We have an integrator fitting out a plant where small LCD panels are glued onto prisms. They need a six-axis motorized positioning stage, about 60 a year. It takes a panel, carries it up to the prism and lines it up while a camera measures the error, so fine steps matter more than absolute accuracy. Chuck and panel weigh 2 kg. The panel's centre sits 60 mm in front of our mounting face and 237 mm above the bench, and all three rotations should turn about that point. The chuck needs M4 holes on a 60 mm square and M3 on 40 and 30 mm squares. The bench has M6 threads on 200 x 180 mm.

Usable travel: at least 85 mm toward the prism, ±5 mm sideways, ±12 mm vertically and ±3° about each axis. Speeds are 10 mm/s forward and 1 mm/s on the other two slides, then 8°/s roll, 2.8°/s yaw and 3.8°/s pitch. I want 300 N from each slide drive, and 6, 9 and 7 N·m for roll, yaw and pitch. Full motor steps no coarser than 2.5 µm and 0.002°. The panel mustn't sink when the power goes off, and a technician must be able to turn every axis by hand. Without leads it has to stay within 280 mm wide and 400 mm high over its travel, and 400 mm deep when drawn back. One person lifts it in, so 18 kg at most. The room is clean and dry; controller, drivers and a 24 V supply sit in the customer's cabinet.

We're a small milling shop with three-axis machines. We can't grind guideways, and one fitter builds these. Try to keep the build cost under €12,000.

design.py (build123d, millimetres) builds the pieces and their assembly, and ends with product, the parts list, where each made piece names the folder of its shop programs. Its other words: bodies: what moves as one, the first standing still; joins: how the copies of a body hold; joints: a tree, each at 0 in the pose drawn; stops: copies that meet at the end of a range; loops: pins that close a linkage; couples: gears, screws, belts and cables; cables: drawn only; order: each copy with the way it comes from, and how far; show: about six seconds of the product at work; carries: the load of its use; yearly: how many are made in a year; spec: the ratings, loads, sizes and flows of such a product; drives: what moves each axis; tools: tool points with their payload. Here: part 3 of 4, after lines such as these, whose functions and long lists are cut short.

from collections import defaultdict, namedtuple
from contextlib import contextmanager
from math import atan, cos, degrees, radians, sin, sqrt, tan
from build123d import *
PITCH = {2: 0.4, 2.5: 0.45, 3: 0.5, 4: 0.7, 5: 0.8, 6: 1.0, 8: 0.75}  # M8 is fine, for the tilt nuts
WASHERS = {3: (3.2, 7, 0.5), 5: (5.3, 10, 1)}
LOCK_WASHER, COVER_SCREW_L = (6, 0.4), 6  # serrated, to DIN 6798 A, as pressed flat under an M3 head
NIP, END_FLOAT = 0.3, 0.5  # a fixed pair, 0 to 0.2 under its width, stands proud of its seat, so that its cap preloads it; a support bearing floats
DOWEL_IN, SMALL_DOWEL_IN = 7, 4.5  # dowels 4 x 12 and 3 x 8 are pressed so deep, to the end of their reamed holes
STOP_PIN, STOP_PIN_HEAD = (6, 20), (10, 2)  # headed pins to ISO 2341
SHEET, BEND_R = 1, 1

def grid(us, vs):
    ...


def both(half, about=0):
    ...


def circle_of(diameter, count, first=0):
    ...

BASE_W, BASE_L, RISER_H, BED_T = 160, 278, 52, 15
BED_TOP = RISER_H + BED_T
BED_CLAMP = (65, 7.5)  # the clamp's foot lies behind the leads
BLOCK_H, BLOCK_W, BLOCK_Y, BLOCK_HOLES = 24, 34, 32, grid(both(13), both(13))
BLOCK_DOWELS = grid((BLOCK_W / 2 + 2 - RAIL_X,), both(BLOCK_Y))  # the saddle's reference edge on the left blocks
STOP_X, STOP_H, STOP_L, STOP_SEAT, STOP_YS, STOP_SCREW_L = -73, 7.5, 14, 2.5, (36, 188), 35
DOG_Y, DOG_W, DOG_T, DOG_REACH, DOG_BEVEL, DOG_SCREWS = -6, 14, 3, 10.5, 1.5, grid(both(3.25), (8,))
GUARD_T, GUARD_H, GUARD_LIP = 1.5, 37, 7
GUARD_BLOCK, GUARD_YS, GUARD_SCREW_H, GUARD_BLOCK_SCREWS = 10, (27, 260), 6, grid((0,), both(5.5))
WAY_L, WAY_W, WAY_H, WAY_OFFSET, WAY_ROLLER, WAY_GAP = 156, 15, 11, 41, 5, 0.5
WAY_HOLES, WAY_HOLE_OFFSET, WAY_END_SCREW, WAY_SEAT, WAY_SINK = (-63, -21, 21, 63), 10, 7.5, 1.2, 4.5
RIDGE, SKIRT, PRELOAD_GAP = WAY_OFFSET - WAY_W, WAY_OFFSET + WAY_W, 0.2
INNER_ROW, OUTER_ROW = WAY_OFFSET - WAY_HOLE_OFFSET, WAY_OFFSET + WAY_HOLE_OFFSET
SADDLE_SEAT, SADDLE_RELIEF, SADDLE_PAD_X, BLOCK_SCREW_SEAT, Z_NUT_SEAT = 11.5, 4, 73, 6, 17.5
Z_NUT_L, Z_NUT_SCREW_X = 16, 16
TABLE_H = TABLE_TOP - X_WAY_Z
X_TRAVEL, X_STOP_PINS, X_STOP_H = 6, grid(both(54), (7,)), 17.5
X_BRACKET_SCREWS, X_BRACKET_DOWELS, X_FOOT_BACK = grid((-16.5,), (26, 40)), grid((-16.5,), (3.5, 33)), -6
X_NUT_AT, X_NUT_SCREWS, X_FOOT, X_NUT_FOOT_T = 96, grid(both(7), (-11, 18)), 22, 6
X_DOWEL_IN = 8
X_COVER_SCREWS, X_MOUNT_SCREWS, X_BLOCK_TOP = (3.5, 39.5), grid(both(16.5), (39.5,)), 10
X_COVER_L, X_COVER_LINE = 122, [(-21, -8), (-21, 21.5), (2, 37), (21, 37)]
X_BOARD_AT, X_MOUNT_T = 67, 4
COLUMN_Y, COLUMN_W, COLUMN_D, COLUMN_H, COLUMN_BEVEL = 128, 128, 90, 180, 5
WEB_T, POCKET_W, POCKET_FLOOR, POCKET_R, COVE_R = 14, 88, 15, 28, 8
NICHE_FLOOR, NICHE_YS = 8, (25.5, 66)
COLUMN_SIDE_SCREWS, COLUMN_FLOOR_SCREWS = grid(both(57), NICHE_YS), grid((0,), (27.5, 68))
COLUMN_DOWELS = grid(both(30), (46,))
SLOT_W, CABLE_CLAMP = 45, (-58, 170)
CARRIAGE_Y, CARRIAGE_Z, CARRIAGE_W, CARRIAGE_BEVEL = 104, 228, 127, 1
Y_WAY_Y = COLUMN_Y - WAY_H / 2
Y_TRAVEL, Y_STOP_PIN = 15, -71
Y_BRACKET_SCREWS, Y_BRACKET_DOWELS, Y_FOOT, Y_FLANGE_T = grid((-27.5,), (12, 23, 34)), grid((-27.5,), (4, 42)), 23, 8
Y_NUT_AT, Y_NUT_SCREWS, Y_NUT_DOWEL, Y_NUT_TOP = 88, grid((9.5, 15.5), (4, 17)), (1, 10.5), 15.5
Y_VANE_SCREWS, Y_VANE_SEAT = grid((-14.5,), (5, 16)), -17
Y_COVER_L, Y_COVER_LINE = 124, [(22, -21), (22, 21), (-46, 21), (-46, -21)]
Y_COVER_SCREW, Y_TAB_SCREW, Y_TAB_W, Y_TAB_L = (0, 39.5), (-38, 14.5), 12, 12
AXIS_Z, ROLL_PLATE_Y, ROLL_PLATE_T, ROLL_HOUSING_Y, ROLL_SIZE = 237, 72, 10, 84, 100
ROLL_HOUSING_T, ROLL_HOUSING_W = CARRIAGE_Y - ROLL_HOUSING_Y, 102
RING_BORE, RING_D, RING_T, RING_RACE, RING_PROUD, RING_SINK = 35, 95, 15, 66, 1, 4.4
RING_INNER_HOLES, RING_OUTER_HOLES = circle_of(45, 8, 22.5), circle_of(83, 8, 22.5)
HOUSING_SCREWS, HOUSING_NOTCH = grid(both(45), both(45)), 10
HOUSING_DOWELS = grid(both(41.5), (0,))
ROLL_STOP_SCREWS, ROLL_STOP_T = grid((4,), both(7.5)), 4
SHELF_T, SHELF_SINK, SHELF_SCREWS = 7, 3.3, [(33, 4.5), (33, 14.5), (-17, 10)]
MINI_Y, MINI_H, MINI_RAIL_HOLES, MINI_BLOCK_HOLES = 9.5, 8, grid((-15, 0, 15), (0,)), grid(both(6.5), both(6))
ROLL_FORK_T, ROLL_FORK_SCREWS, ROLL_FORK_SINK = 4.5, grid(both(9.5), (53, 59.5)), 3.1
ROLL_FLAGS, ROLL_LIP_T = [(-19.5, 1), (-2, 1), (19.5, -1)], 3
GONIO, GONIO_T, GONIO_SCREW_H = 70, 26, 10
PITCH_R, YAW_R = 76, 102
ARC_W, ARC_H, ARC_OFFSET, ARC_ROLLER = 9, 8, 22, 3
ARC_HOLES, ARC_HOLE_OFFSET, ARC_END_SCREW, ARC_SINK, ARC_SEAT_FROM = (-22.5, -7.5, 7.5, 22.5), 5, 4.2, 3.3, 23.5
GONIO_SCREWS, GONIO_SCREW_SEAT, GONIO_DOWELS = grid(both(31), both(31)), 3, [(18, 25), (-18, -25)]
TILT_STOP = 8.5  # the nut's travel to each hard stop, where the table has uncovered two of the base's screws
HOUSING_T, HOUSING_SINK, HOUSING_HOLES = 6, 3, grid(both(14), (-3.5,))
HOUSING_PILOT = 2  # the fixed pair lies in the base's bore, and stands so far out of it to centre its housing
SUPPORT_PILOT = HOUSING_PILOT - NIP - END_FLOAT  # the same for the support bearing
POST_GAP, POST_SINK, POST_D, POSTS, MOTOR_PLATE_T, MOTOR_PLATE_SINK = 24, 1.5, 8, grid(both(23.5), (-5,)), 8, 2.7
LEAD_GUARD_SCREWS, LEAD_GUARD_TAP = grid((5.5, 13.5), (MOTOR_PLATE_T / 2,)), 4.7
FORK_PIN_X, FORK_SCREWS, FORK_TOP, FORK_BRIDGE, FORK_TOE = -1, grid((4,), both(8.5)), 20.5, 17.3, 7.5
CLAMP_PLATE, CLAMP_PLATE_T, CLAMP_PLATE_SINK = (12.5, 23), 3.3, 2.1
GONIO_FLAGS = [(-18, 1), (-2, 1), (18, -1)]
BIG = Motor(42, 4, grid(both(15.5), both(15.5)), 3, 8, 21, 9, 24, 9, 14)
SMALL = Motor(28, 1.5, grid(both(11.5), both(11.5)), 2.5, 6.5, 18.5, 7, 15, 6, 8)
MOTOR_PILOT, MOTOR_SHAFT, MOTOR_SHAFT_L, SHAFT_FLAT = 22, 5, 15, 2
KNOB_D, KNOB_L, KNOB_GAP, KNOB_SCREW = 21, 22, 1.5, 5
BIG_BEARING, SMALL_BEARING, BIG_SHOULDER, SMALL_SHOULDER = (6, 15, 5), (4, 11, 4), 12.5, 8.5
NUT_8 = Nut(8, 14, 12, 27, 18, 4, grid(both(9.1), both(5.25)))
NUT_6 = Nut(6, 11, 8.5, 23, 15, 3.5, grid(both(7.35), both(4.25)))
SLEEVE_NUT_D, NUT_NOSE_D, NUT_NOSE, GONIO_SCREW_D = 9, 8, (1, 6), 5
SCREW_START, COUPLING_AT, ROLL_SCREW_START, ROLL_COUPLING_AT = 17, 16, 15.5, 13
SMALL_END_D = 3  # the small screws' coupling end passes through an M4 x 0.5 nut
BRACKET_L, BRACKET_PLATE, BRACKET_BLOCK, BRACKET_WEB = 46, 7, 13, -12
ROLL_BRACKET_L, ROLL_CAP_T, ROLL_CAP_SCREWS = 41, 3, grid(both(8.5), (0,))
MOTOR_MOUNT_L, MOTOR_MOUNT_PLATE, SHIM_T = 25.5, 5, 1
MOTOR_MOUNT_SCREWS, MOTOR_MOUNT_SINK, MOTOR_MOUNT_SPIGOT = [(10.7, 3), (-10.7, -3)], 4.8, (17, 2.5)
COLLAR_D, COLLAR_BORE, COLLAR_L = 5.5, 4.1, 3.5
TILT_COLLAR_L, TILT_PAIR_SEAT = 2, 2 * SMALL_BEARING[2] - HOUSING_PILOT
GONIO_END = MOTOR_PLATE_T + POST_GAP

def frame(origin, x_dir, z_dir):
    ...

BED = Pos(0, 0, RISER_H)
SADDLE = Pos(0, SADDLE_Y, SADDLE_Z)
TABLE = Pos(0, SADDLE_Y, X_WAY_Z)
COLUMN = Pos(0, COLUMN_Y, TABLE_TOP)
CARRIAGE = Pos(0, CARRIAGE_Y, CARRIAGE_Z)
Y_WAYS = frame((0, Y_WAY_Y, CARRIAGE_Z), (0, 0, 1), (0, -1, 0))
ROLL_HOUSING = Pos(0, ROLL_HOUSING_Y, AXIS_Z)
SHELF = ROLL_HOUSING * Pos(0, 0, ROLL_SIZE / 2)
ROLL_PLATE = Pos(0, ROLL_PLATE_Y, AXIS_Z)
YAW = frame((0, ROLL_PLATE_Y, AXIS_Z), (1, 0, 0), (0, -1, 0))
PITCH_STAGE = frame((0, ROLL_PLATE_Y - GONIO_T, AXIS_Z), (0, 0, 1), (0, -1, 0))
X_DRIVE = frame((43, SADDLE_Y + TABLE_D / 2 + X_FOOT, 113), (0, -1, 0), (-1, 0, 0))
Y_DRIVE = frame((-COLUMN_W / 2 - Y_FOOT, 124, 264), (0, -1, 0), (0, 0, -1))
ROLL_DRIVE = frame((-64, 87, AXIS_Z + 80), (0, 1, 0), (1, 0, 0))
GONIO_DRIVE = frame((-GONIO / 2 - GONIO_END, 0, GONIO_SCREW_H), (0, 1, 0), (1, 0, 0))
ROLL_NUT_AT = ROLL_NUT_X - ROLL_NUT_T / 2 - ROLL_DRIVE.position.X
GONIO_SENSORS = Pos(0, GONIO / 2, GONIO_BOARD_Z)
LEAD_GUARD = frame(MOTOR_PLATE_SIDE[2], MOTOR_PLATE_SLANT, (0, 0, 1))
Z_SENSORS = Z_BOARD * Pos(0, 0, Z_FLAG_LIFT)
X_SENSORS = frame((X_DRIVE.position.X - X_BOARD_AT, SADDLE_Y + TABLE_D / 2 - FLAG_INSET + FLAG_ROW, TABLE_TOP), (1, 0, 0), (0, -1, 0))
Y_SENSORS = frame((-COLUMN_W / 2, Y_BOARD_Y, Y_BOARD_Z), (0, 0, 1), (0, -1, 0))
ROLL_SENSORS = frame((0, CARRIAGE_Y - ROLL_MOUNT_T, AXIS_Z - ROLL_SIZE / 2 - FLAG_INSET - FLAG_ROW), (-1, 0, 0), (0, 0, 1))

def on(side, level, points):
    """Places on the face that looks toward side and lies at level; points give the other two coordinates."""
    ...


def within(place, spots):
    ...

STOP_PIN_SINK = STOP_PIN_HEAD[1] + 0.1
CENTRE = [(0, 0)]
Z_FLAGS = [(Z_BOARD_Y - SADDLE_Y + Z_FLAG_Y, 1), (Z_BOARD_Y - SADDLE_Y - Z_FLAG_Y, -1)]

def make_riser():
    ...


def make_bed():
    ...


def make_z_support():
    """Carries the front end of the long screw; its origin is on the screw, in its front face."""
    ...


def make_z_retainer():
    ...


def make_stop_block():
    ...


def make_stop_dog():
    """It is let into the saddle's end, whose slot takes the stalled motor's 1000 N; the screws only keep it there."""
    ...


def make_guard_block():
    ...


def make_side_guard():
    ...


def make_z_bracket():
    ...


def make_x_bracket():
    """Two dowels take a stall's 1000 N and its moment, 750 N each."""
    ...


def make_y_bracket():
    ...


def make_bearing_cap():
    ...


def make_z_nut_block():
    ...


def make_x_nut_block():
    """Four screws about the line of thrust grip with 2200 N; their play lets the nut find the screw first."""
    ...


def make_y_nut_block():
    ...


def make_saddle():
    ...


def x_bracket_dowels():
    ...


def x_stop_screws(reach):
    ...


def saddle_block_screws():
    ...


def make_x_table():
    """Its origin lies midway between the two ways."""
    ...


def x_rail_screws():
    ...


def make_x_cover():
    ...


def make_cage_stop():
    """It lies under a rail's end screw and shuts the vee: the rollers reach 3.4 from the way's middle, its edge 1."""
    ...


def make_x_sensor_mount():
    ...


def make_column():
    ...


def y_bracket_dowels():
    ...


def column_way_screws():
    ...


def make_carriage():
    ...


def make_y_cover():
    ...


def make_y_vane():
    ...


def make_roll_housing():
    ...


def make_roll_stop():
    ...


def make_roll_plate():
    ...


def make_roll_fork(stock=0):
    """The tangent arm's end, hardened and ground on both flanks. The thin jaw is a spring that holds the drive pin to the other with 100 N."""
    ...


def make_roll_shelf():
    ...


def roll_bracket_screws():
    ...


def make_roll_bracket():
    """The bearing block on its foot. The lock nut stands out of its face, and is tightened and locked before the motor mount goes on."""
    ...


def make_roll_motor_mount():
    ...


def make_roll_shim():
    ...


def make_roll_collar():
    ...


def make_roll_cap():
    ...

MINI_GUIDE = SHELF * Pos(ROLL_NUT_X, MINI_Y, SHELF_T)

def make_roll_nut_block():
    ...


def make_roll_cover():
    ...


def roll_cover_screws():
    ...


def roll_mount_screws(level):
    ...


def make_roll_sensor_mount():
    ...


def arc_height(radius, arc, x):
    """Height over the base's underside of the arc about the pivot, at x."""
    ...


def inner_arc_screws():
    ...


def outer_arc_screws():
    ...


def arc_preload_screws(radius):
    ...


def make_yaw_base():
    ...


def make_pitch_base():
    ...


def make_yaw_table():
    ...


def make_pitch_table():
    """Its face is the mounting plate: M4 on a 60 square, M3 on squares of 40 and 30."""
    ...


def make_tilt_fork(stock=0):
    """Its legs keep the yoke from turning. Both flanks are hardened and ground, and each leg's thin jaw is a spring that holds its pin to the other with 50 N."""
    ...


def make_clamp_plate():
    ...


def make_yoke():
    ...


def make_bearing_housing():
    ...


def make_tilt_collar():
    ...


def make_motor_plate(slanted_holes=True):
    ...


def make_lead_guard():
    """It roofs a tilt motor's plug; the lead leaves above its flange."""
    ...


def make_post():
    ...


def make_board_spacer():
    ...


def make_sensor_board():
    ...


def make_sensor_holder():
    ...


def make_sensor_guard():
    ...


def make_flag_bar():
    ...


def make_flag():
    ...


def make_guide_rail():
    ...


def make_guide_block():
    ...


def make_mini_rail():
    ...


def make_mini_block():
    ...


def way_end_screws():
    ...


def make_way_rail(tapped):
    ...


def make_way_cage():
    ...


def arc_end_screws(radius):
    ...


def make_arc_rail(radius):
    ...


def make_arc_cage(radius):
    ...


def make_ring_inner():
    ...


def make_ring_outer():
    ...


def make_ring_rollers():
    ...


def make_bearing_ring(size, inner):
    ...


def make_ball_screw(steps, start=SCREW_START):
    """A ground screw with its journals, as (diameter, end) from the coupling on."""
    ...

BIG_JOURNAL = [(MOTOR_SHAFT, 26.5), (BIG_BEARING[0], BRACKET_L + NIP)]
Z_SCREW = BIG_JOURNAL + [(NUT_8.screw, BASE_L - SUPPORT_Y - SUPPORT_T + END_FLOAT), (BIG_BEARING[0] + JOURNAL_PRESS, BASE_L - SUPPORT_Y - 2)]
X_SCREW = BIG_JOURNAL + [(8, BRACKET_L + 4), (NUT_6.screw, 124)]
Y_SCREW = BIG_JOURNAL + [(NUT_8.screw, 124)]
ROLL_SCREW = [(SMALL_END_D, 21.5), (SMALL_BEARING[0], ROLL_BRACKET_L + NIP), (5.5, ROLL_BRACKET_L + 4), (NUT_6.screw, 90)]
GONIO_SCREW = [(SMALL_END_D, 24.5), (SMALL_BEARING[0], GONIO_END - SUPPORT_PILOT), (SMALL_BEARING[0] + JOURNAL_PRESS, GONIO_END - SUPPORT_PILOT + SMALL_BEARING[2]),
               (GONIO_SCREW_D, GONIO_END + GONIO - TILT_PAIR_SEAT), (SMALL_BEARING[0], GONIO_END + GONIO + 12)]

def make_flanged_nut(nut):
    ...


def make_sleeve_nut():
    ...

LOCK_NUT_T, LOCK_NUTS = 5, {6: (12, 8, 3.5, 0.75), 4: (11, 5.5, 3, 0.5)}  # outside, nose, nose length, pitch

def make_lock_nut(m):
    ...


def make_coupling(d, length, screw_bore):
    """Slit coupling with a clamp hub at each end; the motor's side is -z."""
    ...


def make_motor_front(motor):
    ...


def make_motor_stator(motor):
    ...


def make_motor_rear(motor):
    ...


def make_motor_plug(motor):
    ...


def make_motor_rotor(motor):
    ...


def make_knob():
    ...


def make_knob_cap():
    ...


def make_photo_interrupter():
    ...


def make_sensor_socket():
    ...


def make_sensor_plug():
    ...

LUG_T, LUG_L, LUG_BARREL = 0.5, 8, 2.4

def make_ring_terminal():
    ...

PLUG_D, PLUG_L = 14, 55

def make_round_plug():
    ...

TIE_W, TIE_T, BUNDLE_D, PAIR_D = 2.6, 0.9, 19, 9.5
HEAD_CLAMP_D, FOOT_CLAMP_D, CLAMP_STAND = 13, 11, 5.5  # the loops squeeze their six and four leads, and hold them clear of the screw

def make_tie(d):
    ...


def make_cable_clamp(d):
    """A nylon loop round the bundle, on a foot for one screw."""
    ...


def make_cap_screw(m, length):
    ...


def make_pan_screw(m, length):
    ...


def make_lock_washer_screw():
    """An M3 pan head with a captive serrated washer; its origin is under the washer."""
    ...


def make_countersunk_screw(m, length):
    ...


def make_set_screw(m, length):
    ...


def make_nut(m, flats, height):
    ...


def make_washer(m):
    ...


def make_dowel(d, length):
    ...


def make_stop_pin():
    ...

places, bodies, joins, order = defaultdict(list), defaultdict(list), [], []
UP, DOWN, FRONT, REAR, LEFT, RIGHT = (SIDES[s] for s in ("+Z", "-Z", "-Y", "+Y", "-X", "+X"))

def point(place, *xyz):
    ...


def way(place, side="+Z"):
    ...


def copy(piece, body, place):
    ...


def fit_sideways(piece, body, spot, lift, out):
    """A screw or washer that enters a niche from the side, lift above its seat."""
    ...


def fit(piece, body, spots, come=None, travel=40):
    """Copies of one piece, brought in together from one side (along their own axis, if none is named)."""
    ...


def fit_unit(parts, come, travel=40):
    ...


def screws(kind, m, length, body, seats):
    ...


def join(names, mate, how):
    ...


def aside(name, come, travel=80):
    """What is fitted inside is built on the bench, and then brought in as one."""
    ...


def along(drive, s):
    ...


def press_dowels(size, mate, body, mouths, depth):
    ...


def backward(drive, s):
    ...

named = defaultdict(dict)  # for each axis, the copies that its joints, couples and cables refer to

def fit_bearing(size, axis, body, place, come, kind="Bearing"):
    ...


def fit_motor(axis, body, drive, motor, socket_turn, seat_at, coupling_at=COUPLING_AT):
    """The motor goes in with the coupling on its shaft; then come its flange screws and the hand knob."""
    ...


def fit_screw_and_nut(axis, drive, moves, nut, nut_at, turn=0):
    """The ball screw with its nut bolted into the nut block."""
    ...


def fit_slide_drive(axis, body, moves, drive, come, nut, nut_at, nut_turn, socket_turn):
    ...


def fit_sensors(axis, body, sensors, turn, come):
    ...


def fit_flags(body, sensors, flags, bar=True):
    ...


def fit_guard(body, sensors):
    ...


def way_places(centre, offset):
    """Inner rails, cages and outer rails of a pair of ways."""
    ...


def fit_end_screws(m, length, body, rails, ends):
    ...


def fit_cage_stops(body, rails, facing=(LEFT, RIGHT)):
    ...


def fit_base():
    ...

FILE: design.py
def fit_cross_slide():
    body, moves = "saddle", "column"
    inner, cages, outer = way_places(TABLE, WAY_OFFSET)
    rail_screws = on("+Z", WAY_SEAT, grid(WAY_HOLES, (WAY_HOLE_OFFSET,)))
    with aside("saddle and X drive", UP):
        saddle, = fit("Saddle", body, SADDLE)
        press_dowels("4x12", saddle, body, within(SADDLE, on("-Z", 0, BLOCK_DOWELS)), DOWEL_IN)
        press_dowels("4x12", saddle, body, within(SADDLE, x_bracket_dowels()), X_DOWEL_IN)
        fit_slide_drive("X", body, moves, X_DRIVE, REAR, NUT_6, X_NUT_AT, 0, 0)
        screws("Cap", 4, 35, body, within(X_DRIVE, on("-X", X_FOOT_BACK, X_BRACKET_SCREWS)))
        fit_flags(body, Z_SENSORS, Z_FLAGS, bar=False)
    screws("Cap", 4, 12, body, within(SADDLE, saddle_block_screws()))
    screws("Cap", 4, 20, body, within(SADDLE, on("+Z", Z_NUT_SEAT, grid(both(Z_NUT_SCREW_X), (0,)))))
    dog = SADDLE * Pos(-BASE_W / 2, DOG_Y, 0)
    fit("Stop dog", body, dog, LEFT)
    screws("Cap", 3, 20, body, within(dog, on("-X", -DOG_T, DOG_SCREWS)))
    fit("X fixed rail", body, inner, UP)
    screws("Cap", 4, 12, body, [rail * s for rail in inner for s in rail_screws])
    with aside("X table and rails", RIGHT, 180):
        table, = fit("X table", moves, TABLE)
        press_dowels("4x12", table, moves, within(COLUMN, on("+Z", 0, COLUMN_DOWELS)), DOWEL_IN)
        fit("X moving rail", moves, outer, DOWN)
        screws("Cap", 4, 16, moves, within(TABLE, x_rail_screws()))
    fit("X roller cage", body, cages, RIGHT, 160)
    fit_cage_stops(body, inner)
    fit_cage_stops(moves, outer)
    screws("Set", 4, 6, moves, within(TABLE, on("-Y", -SKIRT - 6, grid(WAY_HOLES, (0,)))))
    fit("Stop pin", moves, within(TABLE, on("+Z", TABLE_H - STOP_PIN_SINK, X_STOP_PINS)))
    for nut, head in zip(x_stop_screws(BASE_W / 2), x_stop_screws(X_STOP_PINS[1][0] + STOP_PIN[0] / 2 + X_TRAVEL + 20)):
        fit("Thin nut M4", body, SADDLE * nut)
        screws("Cap", 4, 20, body, SADDLE * head)
    screws("Cap", 4, 12, moves, within(along(X_DRIVE, X_NUT_AT), on("-X", X_FOOT - X_NUT_FOOT_T, X_NUT_SCREWS)))
    fit("X sensor mount", body, X_DRIVE * Pos(0, X_BLOCK_TOP, 0), UP)
    screws("Cap", 3, 8, body, within(X_DRIVE, on("+Y", X_BLOCK_TOP + X_MOUNT_T, X_MOUNT_SCREWS)))
    fit_sensors("X", body, X_SENSORS, 180, "+Y")
    fit_flags(moves, X_SENSORS, GONIO_FLAGS)


def fit_vertical_slide():
    """The ways' lower cage stops go on at the bench: later the X table lies under their screws."""
    body, moves = "column", "carriage"
    inner, cages, outer = way_places(Y_WAYS, WAY_OFFSET)
    with aside("column and rails", UP):
        column, = fit("Column", body, COLUMN)
        press_dowels("4x12", column, body, within(COLUMN, y_bracket_dowels()), DOWEL_IN)
        fit("Y fixed rail", body, inner, FRONT)
        screws("Cap", 4, 20, body, within(COLUMN, column_way_screws()))
        fit_cage_stops(body, inner, [DOWN])
    for spot in within(COLUMN, on("+Z", NICHE_FLOOR, COLUMN_SIDE_SCREWS)):
        out = RIGHT if spot.position.X > 0 else LEFT
        fit_sideways("Washer M5", body, spot, 5, out)
        fit_sideways("Cap screw M5x16", body, along(spot, 1), 17, out)
    fit("Washer M5", body, within(COLUMN, on("+Z", POCKET_FLOOR, COLUMN_FLOOR_SCREWS)), travel=COLUMN_H)
    screws("Cap", 5, 25, body, within(COLUMN, on("+Z", POCKET_FLOOR + 1, COLUMN_FLOOR_SCREWS)))
    with aside("carriage and rails", UP, 180):
        carriage, = fit("Carriage", moves, CARRIAGE)
        press_dowels("4x12", carriage, moves, within(ROLL_HOUSING, on("-Y", ROLL_HOUSING_T, HOUSING_DOWELS)), DOWEL_IN)
        fit("Y moving rail", moves, outer, REAR)
        screws("Cap", 4, 16, moves, within(CARRIAGE, on("-Y", WAY_SINK, grid(both(OUTER_ROW), WAY_HOLES))))
        fit_cage_stops(moves, outer, [DOWN])
    fit("Y roller cage", body, cages, UP, 160)
    screws("Set", 4, 6, moves, within(CARRIAGE, on("+X", SKIRT + 6, grid((Y_WAY_Y - CARRIAGE_Y,), WAY_HOLES))))
    fit_cage_stops(body, inner, [UP])
    fit_cage_stops(moves, outer, [UP])
    fit("Stop pin", moves, within(CARRIAGE, on("-Y", STOP_PIN_SINK, [(0, Y_STOP_PIN)])))
    fit_slide_drive("Y", body, moves, Y_DRIVE, LEFT, NUT_8, Y_NUT_AT, 90, 90)
    screws("Cap", 4, 16, body, within(Y_DRIVE, on("+Y", Y_FLANGE_T - Y_FOOT, Y_BRACKET_SCREWS)))
    nut = along(Y_DRIVE, Y_NUT_AT)
    screws("Cap", 3, 45, moves, within(nut, on("+Y", Y_NUT_TOP, Y_NUT_SCREWS)))
    fit("Y vane", moves, nut * Pos(0, Y_VANE_SEAT, 0), LEFT)
    screws("Pan", 3, 6, moves, within(nut, on("+Y", Y_VANE_SEAT + SHEET, Y_VANE_SCREWS)))
    fit_sensors("Y", body, Y_SENSORS, 180, "-Z")

def fit_roll_stage():
    body, moves, nut = "carriage", "roll plate", "roll nut"
    fit("Roll housing", body, ROLL_HOUSING, FRONT)
    screws("Cap", 4, 16, body, within(ROLL_HOUSING, on("-Y", HOUSING_NOTCH, HOUSING_SCREWS)))
    ring = ROLL_HOUSING * on("-Y", RING_T - RING_PROUD, CENTRE)[0]
    fit_unit([("Roll bearing outer ring", body, ring), ("Roll bearing rollers", body, ring), ("Roll bearing inner ring", moves, ring)], FRONT)
    screws("Cap", 4, 16, body, within(ring, on("+Z", RING_T - RING_SINK, RING_OUTER_HOLES)))
    seat_at = ROLL_BRACKET_L + NIP - 2 * SMALL_BEARING[2]
    with aside("roll drive on its shelf", UP):
        fit("Roll shelf", body, SHELF)
        fit("Mini rail", body, MINI_GUIDE)
        screws("Cap", 2, 6, body, within(MINI_GUIDE, on("+Z", 2.5, MINI_RAIL_HOLES)))
        with aside("roll drive", LEFT, 120):
            fit("Roll bracket", body, ROLL_DRIVE)
            for k in range(2):
                fit_bearing(SMALL_BEARING, "roll", body, along(ROLL_DRIVE, seat_at + k * SMALL_BEARING[2]), RIGHT)
            fit("Roll cap", body, along(ROLL_DRIVE, ROLL_BRACKET_L + NIP))
            screws("Countersunk", 3, 8, body, within(ROLL_DRIVE, on("+Z", ROLL_BRACKET_L + NIP + ROLL_CAP_T, ROLL_CAP_SCREWS)))
            fit_screw_and_nut("roll", ROLL_DRIVE, nut, NUT_6, ROLL_NUT_AT)
            fit("Roll collar", "roll rotor", backward(ROLL_DRIVE, seat_at))
            fit("Lock nut M4", "roll rotor", backward(ROLL_DRIVE, seat_at - COLLAR_L))
            fit("Roll shim", body, along(ROLL_DRIVE, MOTOR_MOUNT_L), LEFT)
            fit("Roll motor mount", body, ROLL_DRIVE, LEFT)
            screws("Cap", 2.5, 30, body, within(ROLL_DRIVE, on("-Z", MOTOR_MOUNT_SINK, MOTOR_MOUNT_SCREWS)))
            fit_motor("roll", body, ROLL_DRIVE, SMALL, 180, MOTOR_MOUNT_PLATE, ROLL_COUPLING_AT)
        screws("Cap", 3, 10, body, within(ROLL_DRIVE, roll_bracket_screws()))
    fit("Cap screw M3x8", body, within(SHELF, on("+Z", SHELF_T - SHELF_SINK, SHELF_SCREWS)), travel=60)
    with aside("roll plate and fork", FRONT):
        plate, = fit("Roll plate", moves, ROLL_PLATE)
        press_dowels("3x8", plate, moves, within(YAW, on("+Z", 0, GONIO_DOWELS)), SMALL_DOWEL_IN)
        fit("Roll fork", moves, ROLL_PLATE * Pos(0, ROLL_PLATE_T - ROLL_FORK_T, 0), REAR)
        screws("Cap", 3, 6, moves, within(ROLL_PLATE, on("-Y", ROLL_FORK_SINK, ROLL_FORK_SCREWS)))
        fit_flags(moves, ROLL_SENSORS, ROLL_FLAGS, bar=False)
    screws("Cap", 4, 16, moves, within(ROLL_PLATE, on("-Y", RING_SINK, RING_INNER_HOLES)))
    stop = ROLL_HOUSING * Pos(ROLL_HOUSING_W / 2, 0, 0)
    fit("Roll stop", body, stop, RIGHT)
    fit("Washer M3", body, within(stop, on("+X", ROLL_STOP_T, ROLL_STOP_SCREWS)))
    screws("Cap", 3, 8, body, within(stop, on("+X", ROLL_STOP_T + WASHERS[3][2], ROLL_STOP_SCREWS)))
    fit("Roll sensor mount", body, ROLL_SENSORS, FRONT)
    screws("Cap", 3, 20, body, within(ROLL_SENSORS, roll_mount_screws(-5)))
    fit_sensors("roll", body, ROLL_SENSORS, 180, "-Z")
    fit_guard(body, ROLL_SENSORS)


def fit_tilt_drive(axis, body, drive):
    nut, rotor = f"{axis} nut", f"{axis} rotor"
    near, middle, far = backward(drive, GONIO_END), along(drive, GONIO_END + GONIO / 2), along(drive, GONIO_END + GONIO)
    with aside(f"{axis} yoke and pins", FRONT):
        yoke, = fit("Yoke", nut, middle)
        for face, s in (("-X", -1), ("+X", 1)):
            join(fit("Dowel 3x8", nut, within(middle, on(face, s * (SLEEVE_NUT_D / 2 + 0.1), [(0, FORK_PIN_X)]))), yoke, "press")
    named[axis]["screw"] = fit_unit([("Tilt ball screw", rotor, drive), ("Tilt ball nut", nut, middle)], way(near), 100)
    join(fit_bearing(SMALL_BEARING, axis, body, along(near, SUPPORT_PILOT - SMALL_BEARING[2]), way(near), "Support bearing")[1:], named[axis]["screw"][0], "press")
    for k in range(2):
        fit_bearing(SMALL_BEARING, axis, body, along(far, k * SMALL_BEARING[2] - TILT_PAIR_SEAT), way(far))
    fit("Tilt collar", rotor, along(far, HOUSING_PILOT))
    for end in (near, along(far, NIP)):
        fit("Bearing housing", body, end)
        screws("Cap", 3, 8, body, within(end, on("+Z", HOUSING_T - HOUSING_SINK, HOUSING_HOLES)))
    fit("Lock nut M4", rotor, along(far, HOUSING_PILOT + TILT_COLLAR_L))
    return yoke


def fit_tilt_motor(axis, body, drive):
    guard = drive * LEAD_GUARD
    fit("Post", body, within(drive, on("-Z", GONIO_END + POST_SINK, POSTS)))
    with aside(f"{axis} motor on its plate", way(drive, "-Z")):
        fit("Motor plate", body, drive)
        fit_motor(axis, body, drive, SMALL, -90, MOTOR_PLATE_T - MOTOR_PLATE_SINK)
    screws("Cap", 3, 35, body, within(drive, on("-Z", ARC_SINK, POSTS)))
    fit("Lead guard", body, guard, way(guard, "-Y"), 10)
    plain, earthed = LEAD_GUARD_SCREWS
    lug = guard * frame((earthed[0], -SHEET, earthed[1]), (1, 0, -1), (0, -1, 0))
    fit("Ring terminal", body, lug)
    screws("Pan", 2, 5, body, [*within(guard, on("-Y", -SHEET, [plain])), along(lug, LUG_T)])
    named[axis].update(guard=guard, lug=lug * on("+X", LUG_L, [(0, LUG_BARREL / 2)])[0])


def fit_goniometer(axis, body, stage, radius, carries=None):
    """It is built, preloaded and tested face up on the bench, where cages and outer rails lie in the base's cradle.
    Then it goes on its dowels as a unit, and is wound to each stop in turn, which uncovers two of its four screws."""
    moves, name = f"{axis} table", axis.title()
    drive, sensors = stage * GONIO_DRIVE, stage * GONIO_SENSORS
    inner, cages, outer = way_places(stage, ARC_OFFSET)
    with aside(f"{axis} goniometer", FRONT):
        base, = fit(f"{name} base", body, stage)
        fit(f"{name} fixed rail", body, inner)
        screws("Cap", 3, 10, body, within(stage, inner_arc_screws()))
        named[axis]["stop"] = [fit_tilt_drive(axis, body, drive), base]
        fit_end_screws(3, 4, body, inner, arc_end_screws(radius))
        for cage, rail in zip(cages, outer):
            fit(f"{name} roller cage", body, cage, way(cage, "+Y"))
            fit(f"{name} moving rail", moves, rail, way(rail, "+Y"))
        with aside(f"{axis} table and fork", FRONT):
            table, = fit(f"{name} table", moves, stage)
            if carries:
                press_dowels("3x8", table, moves, within(carries, on("+Z", 0, GONIO_DOWELS)), SMALL_DOWEL_IN)
            fit("Tilt fork", moves, stage, REAR)
            fit("Clamp plate", moves, stage * Pos(FORK_SCREWS[0][0], 0, GONIO_T - CLAMP_PLATE_T - 0.2))
            screws("Cap", 2, 6, moves, within(stage, on("+Z", GONIO_T - CLAMP_PLATE_SINK - 0.2, FORK_SCREWS)))
        screws("Cap", 3, 12, moves, within(stage, outer_arc_screws()))
        screws("Set", 3, 4, moves, within(stage, arc_preload_screws(radius)))
        fit_end_screws(3, 4, moves, outer, arc_end_screws(radius))
        fit_tilt_motor(axis, body, drive)
        fit_sensors(axis, body, sensors, 0, "+Y")
        fit_flags(moves, sensors, GONIO_FLAGS)
        fit_guard(body, sensors)
    for s in (-1, 1):
        wound = dict.fromkeys(bodies[moves], [-s * TILT_STOP * v for v in way(stage, "+X")])
        screws("Cap", 3, 8, body, within(stage, on("+Z", GONIO_SCREW_SEAT, [(x, y) for x, y in GONIO_SCREWS if s * x > 0])))
        order[-1]["aside"] = wound


def fit_covers():
    fit("Side guard", "base", BED * Pos(BASE_W / 2, 0, 0), RIGHT)
    screws("Pan", 3, 6, "base", on("+X", BASE_W / 2 + GUARD_T, grid(GUARD_YS, (BED_TOP + GUARD_SCREW_H,))))
    fit("X cover", "saddle", X_DRIVE, REAR, 60)
    screws("Pan", 3, 6, "saddle", within(X_DRIVE, on("-X", X_COVER_LINE[0][0] - SHEET, grid((0,), X_COVER_SCREWS))))
    fit("Y cover", "column", Y_DRIVE, LEFT, 60)
    for place in within(Y_DRIVE, on("+Y", Y_COVER_LINE[1][1] + SHEET, [Y_COVER_SCREW]) + on("-Z", -SHEET, [Y_TAB_SCREW])):
        fit("Lock washer screw M3x6", "column", place, travel=COVER_SCREW_L + 1)
    fit("Roll cover", "carriage", ROLL_DRIVE, UP, 60)
    for place in within(ROLL_DRIVE, roll_cover_screws()):
        screws("Pan", 3, 6, "carriage", place)


fit_base()
fit_cross_slide()
fit_vertical_slide()
fit_roll_stage()
fit_goniometer("yaw", "roll plate", YAW, YAW_R, carries=PITCH_STAGE)
fit_goniometer("pitch", "yaw table", PITCH_STAGE, PITCH_R)
fit_covers()

# ---------------------------------------------------------------- wiring
MOTOR_LEAD, SENSOR_LEAD, EARTH_LEAD = 5, 4.2, 1.2
# Stations of the two bundles: link, centre, heading
HEAD_BUNDLE = [("column", (-74, 203, 315), (0.4, 1, 0)), ("column", (-60.5, 229, 304), (0.3, 0.4, -1)), ("column", (-58, 230, 286.5), DOWN), ("column", (-57, 252, 232), (-0.05, 0.5, -1)),
               ("column", (-68, 279, 170), (-0.25, 0.4, -1)), ("column", (-85, 303, 106), (-0.1, 0.45, -1)), ("base", (-60, 362, 40), (0.7, 0.9, -0.45)),
               ("base", (20, 425, 24), (1, 0.3, -0.2)), ("base", (80, 428, 14), (1, -0.3, -0.2))]
FOOT_BUNDLE = [("base", (66, 290, 65), (-0.1, 0, -1)), ("base", (65, 289, 49), DOWN), ("base", (61, 305, 16), (-0.15, 1, -0.6)),
               ("base", (36, 395, 7), (-0.3, 1, 0)), ("base", (20, 458, 7), (0.1, 1, 0))]
HEAD_STRANDS = [(-5, 4.4), (0, 4.4), (5, 4.4), (2.5, 0), (-2.5, 0), (-5, -4.4), (0, -4.4), (5, -4.4)]
FOOT_STRANDS = [(-2.5, 0), (0, 3.9), (2.5, 0), (0, -3.9)]
# In a clamp the leads close up to a ring: its station, its bore, and each lead's angle
HEAD_GRIP = (2, HEAD_CLAMP_D, (150, 90, 30, -30, -90, -150))
FOOT_GRIP = (1, FOOT_CLAMP_D, (180, 90, 0, -90))
X_TIE = ((64, 250, 162), (1, 0, 0.7))
# For each axis: the ways of the motor's and the board's lead up to the bundle, and the bundle's first station
HEAD_LEADS = {
    "roll": ([("carriage", (-69.5, 86, 284), DOWN), ("carriage", (-88, 80, 266), (-1, -0.2, -0.3)), ("column", (-138, 104, 267), (-0.2, 1, 0.35)), ("column", (-122, 160, 299), (0.6, 1, 0.55))],
             [("carriage", (-56, 83, 188), (-0.2, 0.2, 1)), ("carriage", (-66, 95, 255), (-0.2, 0, 1)), ("carriage", (-100, 88, 289), (-1, -0.3, 0.5)),
              ("column", (-138, 108, 304), (-0.1, 1, 0.1)), ("column", (-118, 165, 316), (0.7, 1, 0.25))], 0),
    "yaw": ([("roll plate", (-71.5, 65, 270), UP), ("roll plate", (-92, 70, 287), (-1, 0.3, 0.25)), ("column", (-138, 108, 299), (-0.1, 1, 0.1)), ("column", (-118, 165, 311), (0.7, 1, 0.25))],
            [("roll plate", (-62, 70, 272), (-1, 0.4, -0.3)), ("roll plate", (-90, 75, 263), (-1, 0, -0.25)), ("column", (-139, 103, 262), (-0.2, 1, 0.35)), ("column", (-125, 162, 295), (0.6, 1, 0.55))], 0),
    "pitch": ([("yaw table", (-33, 40, 165.5), (-1, 0.3, -0.1)), ("yaw table", (-58, 53, 150), (-1, 0.8, -0.5)), ("carriage", (-112, 93, 186), (-0.3, 0.3, 1)),
               ("column", (-120, 112, 245), (-0.1, 0.5, 1)), ("column", (-115, 158, 296), (0.4, 1, 0.7))],
              [("yaw table", (-44, 42, 177), (-0.3, 0.4, -1)), ("yaw table", (-60, 58, 153), (-1, 0.8, -0.6)), ("carriage", (-110, 89, 188), (-0.3, 0.3, 1)),
               ("column", (-120, 107.5, 247), (-0.1, 0.5, 1)), ("column", (-114, 155, 300), (0.4, 1, 0.7))], 0),
    "Y": ([("column", (-86, 166, 269.5), REAR), ("column", (-78, 212, 279), (0.3, 1, -0.1))],
          [("column", (-70.5, 166.4, 262), UP), ("column", (-72, 187, 283), (0, 1, 0.1)), ("column", (-71, 214, 281), (0.2, 1, -0.3))], 3),
}
FOOT_LEADS = {
    "X": ([("saddle", (52, 252, 148), UP), ("saddle", (64, 252.2, 162), X_TIE[1]), ("saddle", (101, 254, 177), (1, 0.3, -0.1)), ("saddle", (126, 271, 143), (0, 0.3, -1)), ("saddle", (106, 284, 99), (-0.8, 0.2, -1))],
          [("saddle", (40, 243.4, 139.5), (1, 0, 0.5)), ("saddle", (64, 247.5, 162), X_TIE[1]), ("saddle", (102, 249.5, 176), (1, 0.3, -0.1)), ("saddle", (124, 266.5, 142), (0, 0.3, -1)), ("saddle", (105, 279.4, 98), (-0.8, 0.2, -1))], 0),
    "Z": ([("base", (43, 284, 83), RIGHT)],
          [("base", (73.5, 226, 74), REAR), ("base", (65, 252, 77), (0, 1, 0.1)), ("base", (65.5, 273, 78), REAR)], 0),
}
# The plugs lie fanned out on the bench: the fan's centre, and each plug's angle and the distance of its tail
HEAD_FAN, FOOT_FAN = ((20, 458), [(-33.5, 117), (-27, 107), (-20.5, 98), (-14, 89)]), ((-6, 482), [(8, 56), (21, 56)])
cables = []


def stations(bundle):
    """A frame at each station, carried along the bundle without twist."""
    across = Vector(LEFT)
    for body, centre, heading in bundle:
        heading = Vector(heading).normalized()
        across = (across - heading * across.dot(heading)).normalized()
        yield body, frame(centre, across, heading)


def passing(body, place, x=0, y=0):
    return body, point(place, x, y, 0), way(place)


def fit_leads(leads, bundle, strands, grip, fan):
    frames, strands, (clamp, clamp_d, angles), (centre, tails) = list(stations(bundle)), enumerate(strands), grip, fan
    for (axis, (motor_way, sensor_way, first)), (angle, reach) in zip(leads.items(), tails):
        plug = Pos(*centre, PLUG_D / 2) * Rot(0, 0, angle) * Pos(reach, 0, 0) * Rot(0, 90, 0)
        fit("Round plug", "base", plug, UP)
        for d, end, route, side in ((MOTOR_LEAD, "motor_plug", motor_way, -2.2), (SENSOR_LEAD, "sensor_plug", sensor_way, 2.5)):
            count, strand = next(strands)
            bundled = [passing(*at, *(circle_of(clamp_d - d, 1, angles[count])[0] if k == clamp else strand)) for k, at in enumerate(frames) if k >= first]
            through = [passing(named[axis]["stands_on"], named[axis][end]), *route, *bundled, passing("base", plug, 0, side)]
            cables.append({"d": d, "finish": "black rubber", "through": through})
    return frames


def fit_wiring():
    for piece, body, clamp in (("Cable clamp", "column", COLUMN * Pos(CABLE_CLAMP[0], COLUMN_D, CABLE_CLAMP[1])),
                               ("Small cable clamp", "base", BED * Pos(BED_CLAMP[0], BASE_L, BED_CLAMP[1]))):
        fit(piece, body, clamp, REAR)
        screws("Pan", 4, 8, body, within(clamp, on("+Y", 2, CENTRE)))
    head = fit_leads(HEAD_LEADS, HEAD_BUNDLE, HEAD_STRANDS, HEAD_GRIP, HEAD_FAN)
    fit_leads(FOOT_LEADS, FOOT_BUNDLE, FOOT_STRANDS, FOOT_GRIP, FOOT_FAN)
    for piece, (body, place) in (("Long tie", head[0]), ("Long tie", head[4]), ("Long tie", head[-1]), ("Short tie", ("saddle", frame(X_TIE[0], REAR, X_TIE[1])))):
        order.append({"put": [copy(piece, body, place)], "in_place": "tied"})
    for axis in ("yaw", "pitch"):
        body, guard = named[axis]["stands_on"], named[axis]["guard"]
        loop = [passing(body, guard * on(side, level, [at])[0]) for side, level, at in (("-Z", -7, (24, 0.5)), ("-X", 12, (1.8, -10)))]
        cables.append({"d": EARTH_LEAD, "finish": "green rubber", "through": [passing(body, named[axis]["lug"]), *loop, passing(body, named[axis]["motor_plug"] * Rot(180, 0, 0), 4)]})


fit_wiring()


def placed(name, piece):
    return [place * piece for place in places[name]]


if __name__ == "__main__":
    assembly = Compound(children=[
        *placed("Riser", make_riser()),  # Riser
        *placed("Bed", make_bed()),  # Bed
        *placed("Guide rail", make_guide_rail()),  # Guide rail
        *placed("Guide block", make_guide_block()),  # Guide block
        *placed("Z bracket", make_z_bracket()),  # Z bracket
        *placed("Bearing 6 outer ring", make_bearing_ring(BIG_BEARING, inner=False)),  # Bearing 6 outer ring
        *placed("Bearing 6 inner ring", make_bearing_ring(BIG_BEARING, inner=True)),  # Bearing 6 inner ring
        *placed("Bearing cap", make_bearing_cap()),  # Bearing cap
        *placed("Z nut block", make_z_nut_block()),  # Z nut block
        *placed("Z ball screw", make_ball_screw(Z_SCREW)),  # Z ball screw
        *placed("Z ball nut", make_flanged_nut(NUT_8)),  # Z ball nut
        *placed("Lock nut M6", make_lock_nut(6)),  # Lock nut M6
        *placed("Coupling 16", make_coupling(16, 18, MOTOR_SHAFT)),  # Coupling 16
        *placed("Motor 42 stator", make_motor_stator(BIG)),  # Motor 42 stator
        *placed("Motor 42 rotor", make_motor_rotor(BIG)),  # Motor 42 rotor
        *placed("Motor 42 front shield", make_motor_front(BIG)),  # Motor 42 front shield
        *placed("Motor 42 rear shield", make_motor_rear(BIG)),  # Motor 42 rear shield
        *placed("Motor 42 plug", make_motor_plug(BIG)),  # Motor 42 plug
        *placed("Knob", make_knob()),  # Knob
        *placed("Knob cap", make_knob_cap()),  # Knob cap
        *placed("Z support", make_z_support()),  # Z support
        *placed("Support bearing 6 outer ring", make_bearing_ring(BIG_BEARING, inner=False)),  # Support bearing 6 outer ring
        *placed("Support bearing 6 inner ring", make_bearing_ring(BIG_BEARING, inner=True)),  # Support bearing 6 inner ring
        *placed("Support bearing 4 outer ring", make_bearing_ring(SMALL_BEARING, inner=False)),  # Support bearing 4 outer ring
        *placed("Support bearing 4 inner ring", make_bearing_ring(SMALL_BEARING, inner=True)),  # Support bearing 4 inner ring
        *placed("Z retainer", make_z_retainer()),  # Z retainer
        *placed("Stop block", make_stop_block()),  # Stop block
        *placed("Stop screw", make_cap_screw(3, STOP_SCREW_L)),  # Stop screw
        *placed("Board spacer", make_board_spacer()),  # Board spacer
        *placed("Sensor board", make_sensor_board()),  # Sensor board
        *placed("Photo interrupter", make_photo_interrupter()),  # Photo interrupter
        *placed("Sensor socket", make_sensor_socket()),  # Sensor socket
        *placed("Sensor plug", make_sensor_plug()),  # Sensor plug
        *placed("Guard block", make_guard_block()),  # Guard block
        *placed("Saddle", make_saddle()),  # Saddle
        *placed("X bracket", make_x_bracket()),  # X bracket
        *placed("X nut block", make_x_nut_block()),  # X nut block
        *placed("X ball screw", make_ball_screw(X_SCREW)),  # X ball screw
        *placed("X ball nut", make_flanged_nut(NUT_6)),  # X ball nut
        *placed("Flag", make_flag()),  # Flag
        *placed("Stop dog", make_stop_dog()),  # Stop dog
        *placed("X fixed rail", make_way_rail(tapped=False)),  # X fixed rail
        *placed("X table", make_x_table()),  # X table
        *placed("X moving rail", make_way_rail(tapped=True)),  # X moving rail
        *placed("X roller cage", make_way_cage()),  # X roller cage
        *placed("Cage stop", make_cage_stop()),  # Cage stop
        *placed("Stop pin", make_stop_pin()),  # Stop pin
        *placed("X sensor mount", make_x_sensor_mount()),  # X sensor mount
        *placed("Sensor holder", make_sensor_holder()),  # Sensor holder
        *placed("Flag bar", make_flag_bar()),  # Flag bar
        *placed("Column", make_column()),  # Column
        *placed("Y fixed rail", make_way_rail(tapped=True)),  # Y fixed rail
        *placed("Carriage", make_carriage()),  # Carriage
        *placed("Y moving rail", make_way_rail(tapped=True)),  # Y moving rail
        *placed("Y roller cage", make_way_cage()),  # Y roller cage
        *placed("Y bracket", make_y_bracket()),  # Y bracket
        *placed("Y nut block", make_y_nut_block()),  # Y nut block
        *placed("Y ball screw", make_ball_screw(Y_SCREW)),  # Y ball screw
        *placed("Y ball nut", make_flanged_nut(NUT_8)),  # Y ball nut
        *placed("Y vane", make_y_vane()),  # Y vane
        *placed("Roll housing", make_roll_housing()),  # Roll housing
        *placed("Roll bearing outer ring", make_ring_outer()),  # Roll bearing outer ring
        *placed("Roll bearing rollers", make_ring_rollers()),  # Roll bearing rollers
        *placed("Roll bearing inner ring", make_ring_inner()),  # Roll bearing inner ring
        *placed("Roll shelf", make_roll_shelf()),  # Roll shelf
        *placed("Mini rail", make_mini_rail()),  # Mini rail
        *placed("Roll bracket", make_roll_bracket()),  # Roll bracket
        *placed("Bearing 4 outer ring", make_bearing_ring(SMALL_BEARING, inner=False)),  # Bearing 4 outer ring
        *placed("Bearing 4 inner ring", make_bearing_ring(SMALL_BEARING, inner=True)),  # Bearing 4 inner ring
        *placed("Roll collar", make_roll_collar()),  # Roll collar
        *placed("Roll shim", make_roll_shim()),  # Roll shim
        *placed("Roll motor mount", make_roll_motor_mount()),  # Roll motor mount
        *placed("Roll cap", make_roll_cap()),  # Roll cap
        *placed("Roll nut block", make_roll_nut_block()),  # Roll nut block
        *placed("Mini block", make_mini_block()),  # Mini block
        *placed("Roll ball screw", make_ball_screw(ROLL_SCREW, ROLL_SCREW_START)),  # Roll ball screw
        *placed("Roll ball nut", make_flanged_nut(NUT_6)),  # Roll ball nut
        *placed("Lock nut M4", make_lock_nut(4)),  # Lock nut M4
        *placed("Coupling 13", make_coupling(13, 16, SMALL_END_D)),  # Coupling 13
        *placed("Motor 28 stator", make_motor_stator(SMALL)),  # Motor 28 stator
        *placed("Motor 28 rotor", make_motor_rotor(SMALL)),  # Motor 28 rotor
        *placed("Motor 28 front shield", make_motor_front(SMALL)),  # Motor 28 front shield
        *placed("Motor 28 rear shield", make_motor_rear(SMALL)),  # Motor 28 rear shield
        *placed("Motor 28 plug", make_motor_plug(SMALL)),  # Motor 28 plug
        *placed("Roll plate", make_roll_plate()),  # Roll plate
        *placed("Roll fork", make_roll_fork()),  # Roll fork
        *placed("Roll stop", make_roll_stop()),  # Roll stop
        *placed("Roll sensor mount", make_roll_sensor_mount()),  # Roll sensor mount
        *placed("Sensor guard", make_sensor_guard()),  # Sensor guard
        *placed("Yaw base", make_yaw_base()),  # Yaw base
        *placed("Yaw fixed rail", make_arc_rail(YAW_R)),  # Yaw fixed rail
        *placed("Tilt ball screw", make_ball_screw(GONIO_SCREW)),  # Tilt ball screw
        *placed("Tilt ball nut", make_sleeve_nut()),  # Tilt ball nut
        *placed("Yoke", make_yoke()),  # Yoke
        *placed("Bearing housing", make_bearing_housing()),  # Bearing housing
        *placed("Tilt collar", make_tilt_collar()),  # Tilt collar
        *placed("Post", make_post()),  # Post
        *placed("Motor plate", make_motor_plate()),  # Motor plate
        *placed("Lead guard", make_lead_guard()),  # Lead guard
        *placed("Ring terminal", make_ring_terminal()),  # Ring terminal
        *placed("Yaw roller cage", make_arc_cage(YAW_R)),  # Yaw roller cage
        *placed("Yaw moving rail", make_arc_rail(YAW_R)),  # Yaw moving rail
        *placed("Tilt fork", make_tilt_fork()),  # Tilt fork
        *placed("Yaw table", make_yaw_table()),  # Yaw table
        *placed("Clamp plate", make_clamp_plate()),  # Clamp plate
        *placed("Pitch base", make_pitch_base()),  # Pitch base
        *placed("Pitch fixed rail", make_arc_rail(PITCH_R)),  # Pitch fixed rail
        *placed("Pitch roller cage", make_arc_cage(PITCH_R)),  # Pitch roller cage
        *placed("Pitch moving rail", make_arc_rail(PITCH_R)),  # Pitch moving rail
        *placed("Pitch table", make_pitch_table()),  # Pitch table
        *placed("Side guard", make_side_guard()),  # Side guard
        *placed("X cover", make_x_cover()),  # X cover
        *placed("Y cover", make_y_cover()),  # Y cover
        *placed("Roll cover", make_roll_cover()),  # Roll cover
        *placed("Cable clamp", make_cable_clamp(HEAD_CLAMP_D)),  # Cable clamp
        *placed("Small cable clamp", make_cable_clamp(FOOT_CLAMP_D)),  # Small cable clamp
        *placed("Round plug", make_round_plug()),  # Round plug
        *placed("Long tie", make_tie(BUNDLE_D)),  # Long tie
        *placed("Short tie", make_tie(PAIR_D)),  # Short tie
        *placed("Cap screw M2.5x16", make_cap_screw(2.5, 16)),  # Cap screw M2.5x16
        *placed("Cap screw M2.5x30", make_cap_screw(2.5, 30)),  # Cap screw M2.5x30
        *placed("Cap screw M2.5x8", make_cap_screw(2.5, 8)),  # Cap screw M2.5x8
        *placed("Cap screw M2x10", make_cap_screw(2, 10)),  # Cap screw M2x10
        *placed("Cap screw M2x6", make_cap_screw(2, 6)),  # Cap screw M2x6
        *placed("Cap screw M3x10", make_cap_screw(3, 10)),  # Cap screw M3x10
        *placed("Cap screw M3x12", make_cap_screw(3, 12)),  # Cap screw M3x12
        *placed("Cap screw M3x16", make_cap_screw(3, 16)),  # Cap screw M3x16
        *placed("Cap screw M3x20", make_cap_screw(3, 20)),  # Cap screw M3x20
        *placed("Cap screw M3x35", make_cap_screw(3, 35)),  # Cap screw M3x35
        *placed("Cap screw M3x45", make_cap_screw(3, 45)),  # Cap screw M3x45
        *placed("Cap screw M3x6", make_cap_screw(3, 6)),  # Cap screw M3x6
        *placed("Cap screw M3x8", make_cap_screw(3, 8)),  # Cap screw M3x8
        *placed("Cap screw M4x12", make_cap_screw(4, 12)),  # Cap screw M4x12
        *placed("Cap screw M4x16", make_cap_screw(4, 16)),  # Cap screw M4x16
        *placed("Cap screw M4x20", make_cap_screw(4, 20)),  # Cap screw M4x20
        *placed("Cap screw M4x35", make_cap_screw(4, 35)),  # Cap screw M4x35
        *placed("Cap screw M5x16", make_cap_screw(5, 16)),  # Cap screw M5x16
        *placed("Cap screw M5x25", make_cap_screw(5, 25)),  # Cap screw M5x25
        *placed("Cap screw M6x16", make_cap_screw(6, 16)),  # Cap screw M6x16
        *placed("Countersunk screw M3x8", make_countersunk_screw(3, 8)),  # Countersunk screw M3x8
        *placed("Dowel 3x12", make_dowel(3, 12)),  # Dowel 3x12
        *placed("Dowel 3x8", make_dowel(3, 8)),  # Dowel 3x8
        *placed("Dowel 4x12", make_dowel(4, 12)),  # Dowel 4x12
        *placed("Lock washer screw M3x6", make_lock_washer_screw()),  # Lock washer screw M3x6
        *placed("Nut M3", make_nut(3, 5.5, 2.4)),  # Nut M3
        *placed("Pan screw M2x16", make_pan_screw(2, 16)),  # Pan screw M2x16
        *placed("Pan screw M2x3", make_pan_screw(2, 3)),  # Pan screw M2x3
        *placed("Pan screw M2x5", make_pan_screw(2, 5)),  # Pan screw M2x5
        *placed("Pan screw M2x6", make_pan_screw(2, 6)),  # Pan screw M2x6
        *placed("Pan screw M3x4", make_pan_screw(3, 4)),  # Pan screw M3x4
        *placed("Pan screw M3x6", make_pan_screw(3, 6)),  # Pan screw M3x6
        *placed("Pan screw M4x6", make_pan_screw(4, 6)),  # Pan screw M4x6
        *placed("Pan screw M4x8", make_pan_screw(4, 8)),  # Pan screw M4x8
        *placed("Set screw M3x4", make_set_screw(3, 4)),  # Set screw M3x4
        *placed("Set screw M3x6", make_set_screw(3, 6)),  # Set screw M3x6
        *placed("Set screw M4x6", make_set_screw(4, 6)),  # Set screw M4x6
        *placed("Thin nut M4", make_nut(4, 7, 2.2)),  # Thin nut M4
        *placed("Washer M3", make_washer(3)),  # Washer M3
        *placed("Washer M5", make_washer(5)),  # Washer M5
    ])


# ---------------------------------------------------------------- product
def made(material, finish, *names):
    return {name: {"folder": name.lower().replace(" ", "_"), "material": material, "finish": finish} for name in names}


def bought(name, material, finish, grams, threads=()):
    return {"bought": name, "material": material, "finish": finish, "grams": grams, **({"threads": list(threads)} if threads else {})}


def tapped(spots, m, depth, pitch=None):
    return [{"male": False, "d": m, "pitch": pitch or PITCH[m], "from": point(s, 0, 0, 0), "to": point(s, 0, 0, -depth)} for s in spots]


def threaded(m, pitch, start, end):
    return [{"male": True, "d": m, "pitch": pitch, "from": [0, 0, start], "to": [0, 0, end]}]


def motor_pieces(motor, name, grams):
    size = f"Motor {motor.frame}"
    return {f"{size} stator": bought(name, "steel", "black paint", 0.55 * grams),
            f"{size} rotor": bought(name, "steel", "steel", 0.25 * grams),
            f"{size} front shield": bought(name, "aluminium", "aluminium", 0.1 * grams, tapped(on("+Z", 0, motor.holes), motor.thread, 1.5 * motor.thread)),
            f"{size} rear shield": bought(name, "aluminium", "#8d9096 paint", 0.1 * grams),
            f"{size} plug": bought(name, "PA6", "white plastic", 1)}  # it is crimped on the lead and pulls out; listed with its motor


def ball_screw_pieces(axis, name, grams, nut_grams, thread, nut_thread=()):
    return {f"{axis} ball screw": bought(name, HARD, "steel", grams, thread), f"{axis} ball nut": bought(name, HARD, "steel", nut_grams, nut_thread)}


def bearing_pieces(piece, name, grams):
    return {f"{piece} outer ring": bought(name, HARD, "steel", 0.7 * grams), f"{piece} inner ring": bought(name, HARD, "steel", 0.3 * grams)}


def way_pieces(axis, name, grams, cage_grams, threads, fixed_threads=None):
    return {f"{axis} fixed rail": bought(name, HARD, "steel", grams, fixed_threads or threads), f"{axis} moving rail": bought(name, HARD, "steel", grams, threads),
            f"{axis} roller cage": bought(name, HARD, "steel", cage_grams)}


def arc_threads(radius):
    holes = [on("+Z", arc_height(radius, radius - ARC_H / 2, x), [(x, ARC_HOLE_OFFSET)])[0] for x in ARC_HOLES]
    return tapped(holes, 3, ARC_H) + tapped(arc_end_screws(radius), 3, 4.6)

def fastener_pieces():
    standards = {"Cap screw": "ISO4762", "Pan screw": "ISO7045", "Set screw": "ISO4026", "Countersunk screw": "ISO10642",
                 "Dowel": "ISO2338", "Nut": "ISO4032", "Thin nut": "ISO4035", "Washer": "ISO7089"}
    kinds = {name: name.rpartition(" ") for name in places}
    return {name: {"bought": f"{standards[kind]} {size}", "finish": "stainless steel"} for name, (kind, _, size) in kinds.items() if kind in standards}


ALLOY, SHEET_ALLOY, BRASS, SHEET_BRASS, SATIN = "aluminium 6061-T6", "aluminium 5052-H32", "brass C360", "brass C260", "anodised aluminium"
STAINLESS, STAINLESS_SHEET, FORK_STEEL, HARD = "stainless steel 303", "stainless steel 304", "alloy steel 42CrMo4", "bearing steel 100Cr6"
BIG_THREAD = threaded(6, LOCK_NUTS[6][3], BIG_JOURNAL[0][1], BRACKET_L - 2 * BIG_BEARING[2] + 1)
WAY_END_THREADS = tapped(way_end_screws(), 4, 7)
WAY_THREADS = WAY_END_THREADS + tapped(on("+Z", WAY_H / 2, grid(WAY_HOLES, (WAY_HOLE_OFFSET,))), 4, WAY_H)
LINEAR_GUIDE, MINI, ROLLER_RING = "linear guide size 15, rail 276 with two blocks", "miniature linear guide size 7, rail 40", "crossed roller bearing RU66, 35 x 95 x 15"
KNOB, CONNECTOR = "ribbed scale knob 21 x 22 with cap", "connector JST ZH 5-way, socket and plug"

pieces = {
    **made(ALLOY, "black anodised", "Riser", "Sensor holder"),
    **made(ALLOY, SATIN, "Bed", "Z support", "Z bracket", "Z nut block", "Guard block", "Stop dog", "Bearing cap", "Saddle", "X table", "X bracket", "X nut block",
           "X sensor mount", "Column", "Carriage", "Y bracket", "Y nut block", "Roll housing", "Roll plate", "Roll shelf", "Roll bracket", "Roll motor mount", "Roll cap",
           "Roll nut block", "Roll stop", "Roll sensor mount", "Yaw base", "Yaw table", "Pitch base", "Pitch table", "Clamp plate", "Motor plate", "Flag bar", "Board spacer"),
    **made(BRASS, "brass", "Z retainer", "Bearing housing"),
    **made(SHEET_BRASS, "brass", "Roll shim"),
    **made(STAINLESS, "stainless steel", "Stop block", "Yoke", "Post", "Roll collar", "Tilt collar"),
    **made(FORK_STEEL, "blackened steel", "Roll fork", "Tilt fork"),
    **made(SHEET_ALLOY, SATIN, "Side guard", "X cover", "Y cover", "Roll cover", "Sensor guard"),
    **made(STAINLESS_SHEET, "stainless steel", "Flag", "Y vane", "Cage stop", "Lead guard"),
    **made("FR4", "green", "Sensor board"),
    **motor_pieces(BIG, "five-phase stepper motor 42 x 38, double shaft, 0.72 deg, 0.75 A, 0.18 N m", 270),
    **motor_pieces(SMALL, "five-phase stepper motor 28 x 32, double shaft, 0.72 deg, 0.75 A, 0.05 N m", 110),
    **ball_screw_pieces("Z", "ground ball screw 8 x 1 x 234 with flanged nut", 85, 22, BIG_THREAD),
    **ball_screw_pieces("X", "ground ball screw 6 x 1 x 107 with flanged nut", 24, 12, BIG_THREAD),
    **ball_screw_pieces("Y", "ground ball screw 8 x 1 x 107 with preloaded flanged nut, drag 10 to 18 mNm", 36, 22, BIG_THREAD),
    **ball_screw_pieces("Roll", "ground ball screw 6 x 1 x 74.5 with flanged nut", 13, 12, threaded(4, LOCK_NUTS[4][3], ROLL_SCREW[0][1], 31.5)),
    **ball_screw_pieces("Tilt", "ground ball screw 5 x 1 x 97 with threaded nut", 13, 5, threaded(4, LOCK_NUTS[4][3], GONIO_SCREW[-1][1], GONIO_END + GONIO + 3),
                        threaded(NUT_NOSE_D, PITCH[NUT_NOSE_D], *NUT_NOSE)),
    **way_pieces("X", "crossed roller slide way 30 x 11 x 156, one rail counterbored, one tapped", 170, 12, WAY_THREADS, WAY_END_THREADS),
    **way_pieces("Y", "crossed roller slide way 30 x 11 x 156, tapped", 175, 12, WAY_THREADS),
    **way_pieces("Yaw", "curved crossed roller bearing way R102 x 70", 34, 2, arc_threads(YAW_R)),
    **way_pieces("Pitch", "curved crossed roller bearing way R76 x 70", 34, 2, arc_threads(PITCH_R)),
    "Guide rail": bought(LINEAR_GUIDE, HARD, "steel", 335),
    "Guide block": bought(LINEAR_GUIDE, HARD, "blackened steel", 150, tapped(on("+Z", BLOCK_H, BLOCK_HOLES), 4, 7)),
    "Mini rail": bought(MINI, HARD, "steel", 9),
    "Mini block": bought(MINI, HARD, "steel", 15, tapped(on("+Z", MINI_H, MINI_BLOCK_HOLES), 2, 2.8)),
    "Roll bearing outer ring": bought(ROLLER_RING, HARD, "steel", 360),
    "Roll bearing inner ring": bought(ROLLER_RING, HARD, "steel", 240, tapped(on("+Z", RING_T, RING_INNER_HOLES), 4, RING_T)),
    "Roll bearing rollers": bought(ROLLER_RING, HARD, "steel", 20),
    **bearing_pieces("Bearing 6", "angular contact ball bearing 719/6, 6 x 15 x 5, matched face to face, pair width 0 to -0.2", 3.9),
    **bearing_pieces("Bearing 4", "angular contact ball bearing 719/4, 4 x 11 x 4, matched face to face, pair width 0 to -0.2", 1.7),
    **bearing_pieces("Support bearing 6", "ball bearing 696ZZ, 6 x 15 x 5", 3.9),
    **bearing_pieces("Support bearing 4", "ball bearing 694ZZ, 4 x 11 x 4", 1.7),
    **{f"Lock nut M{m}": bought(f"bearing lock nut M{m}x{pitch}", STAINLESS, "stainless steel", m - 1,
                                tapped(on("+Z", nose_l + LOCK_NUT_T, CENTRE), m, nose_l + LOCK_NUT_T, pitch)) for m, (_, _, nose_l, pitch) in LOCK_NUTS.items()},
    "Coupling 16": bought("slit clamp coupling 16 x 18, bores 5 and 5", "aluminium", "aluminium", 9),
    "Coupling 13": bought("slit clamp coupling 13 x 16, bores 5 and 3", "aluminium", "aluminium", 5),
    "Knob": bought(KNOB, "ABS", "black plastic", 8, tapped(on("-Y", -9.5, [(0, KNOB_SCREW)]), 3, 7)),
    "Knob cap": bought(KNOB, "ABS", "white plastic", 0.5),
    "Stop screw": bought("fully threaded socket head screw M3x35", STAINLESS, "stainless steel", 2, threaded(3, PITCH[3], 0, -STOP_SCREW_L)),
    "Lock washer screw M3x6": bought("cross recessed pan head screw M3x6 with captive serrated lock washer", STAINLESS_SHEET, "stainless steel", 0.7,
                                     threaded(3, PITCH[3], 0, LOCK_WASHER[1] - COVER_SCREW_L)),
    "Photo interrupter": bought("slotted photo interrupter 5 x 4.2 x 7.5, 2 mm gap, beam 6 above its seat, leaded, 20 mA", "PC", "black plastic", 0.3),
    "Sensor socket": bought(CONNECTOR, "PA6", "white plastic", 0.2),
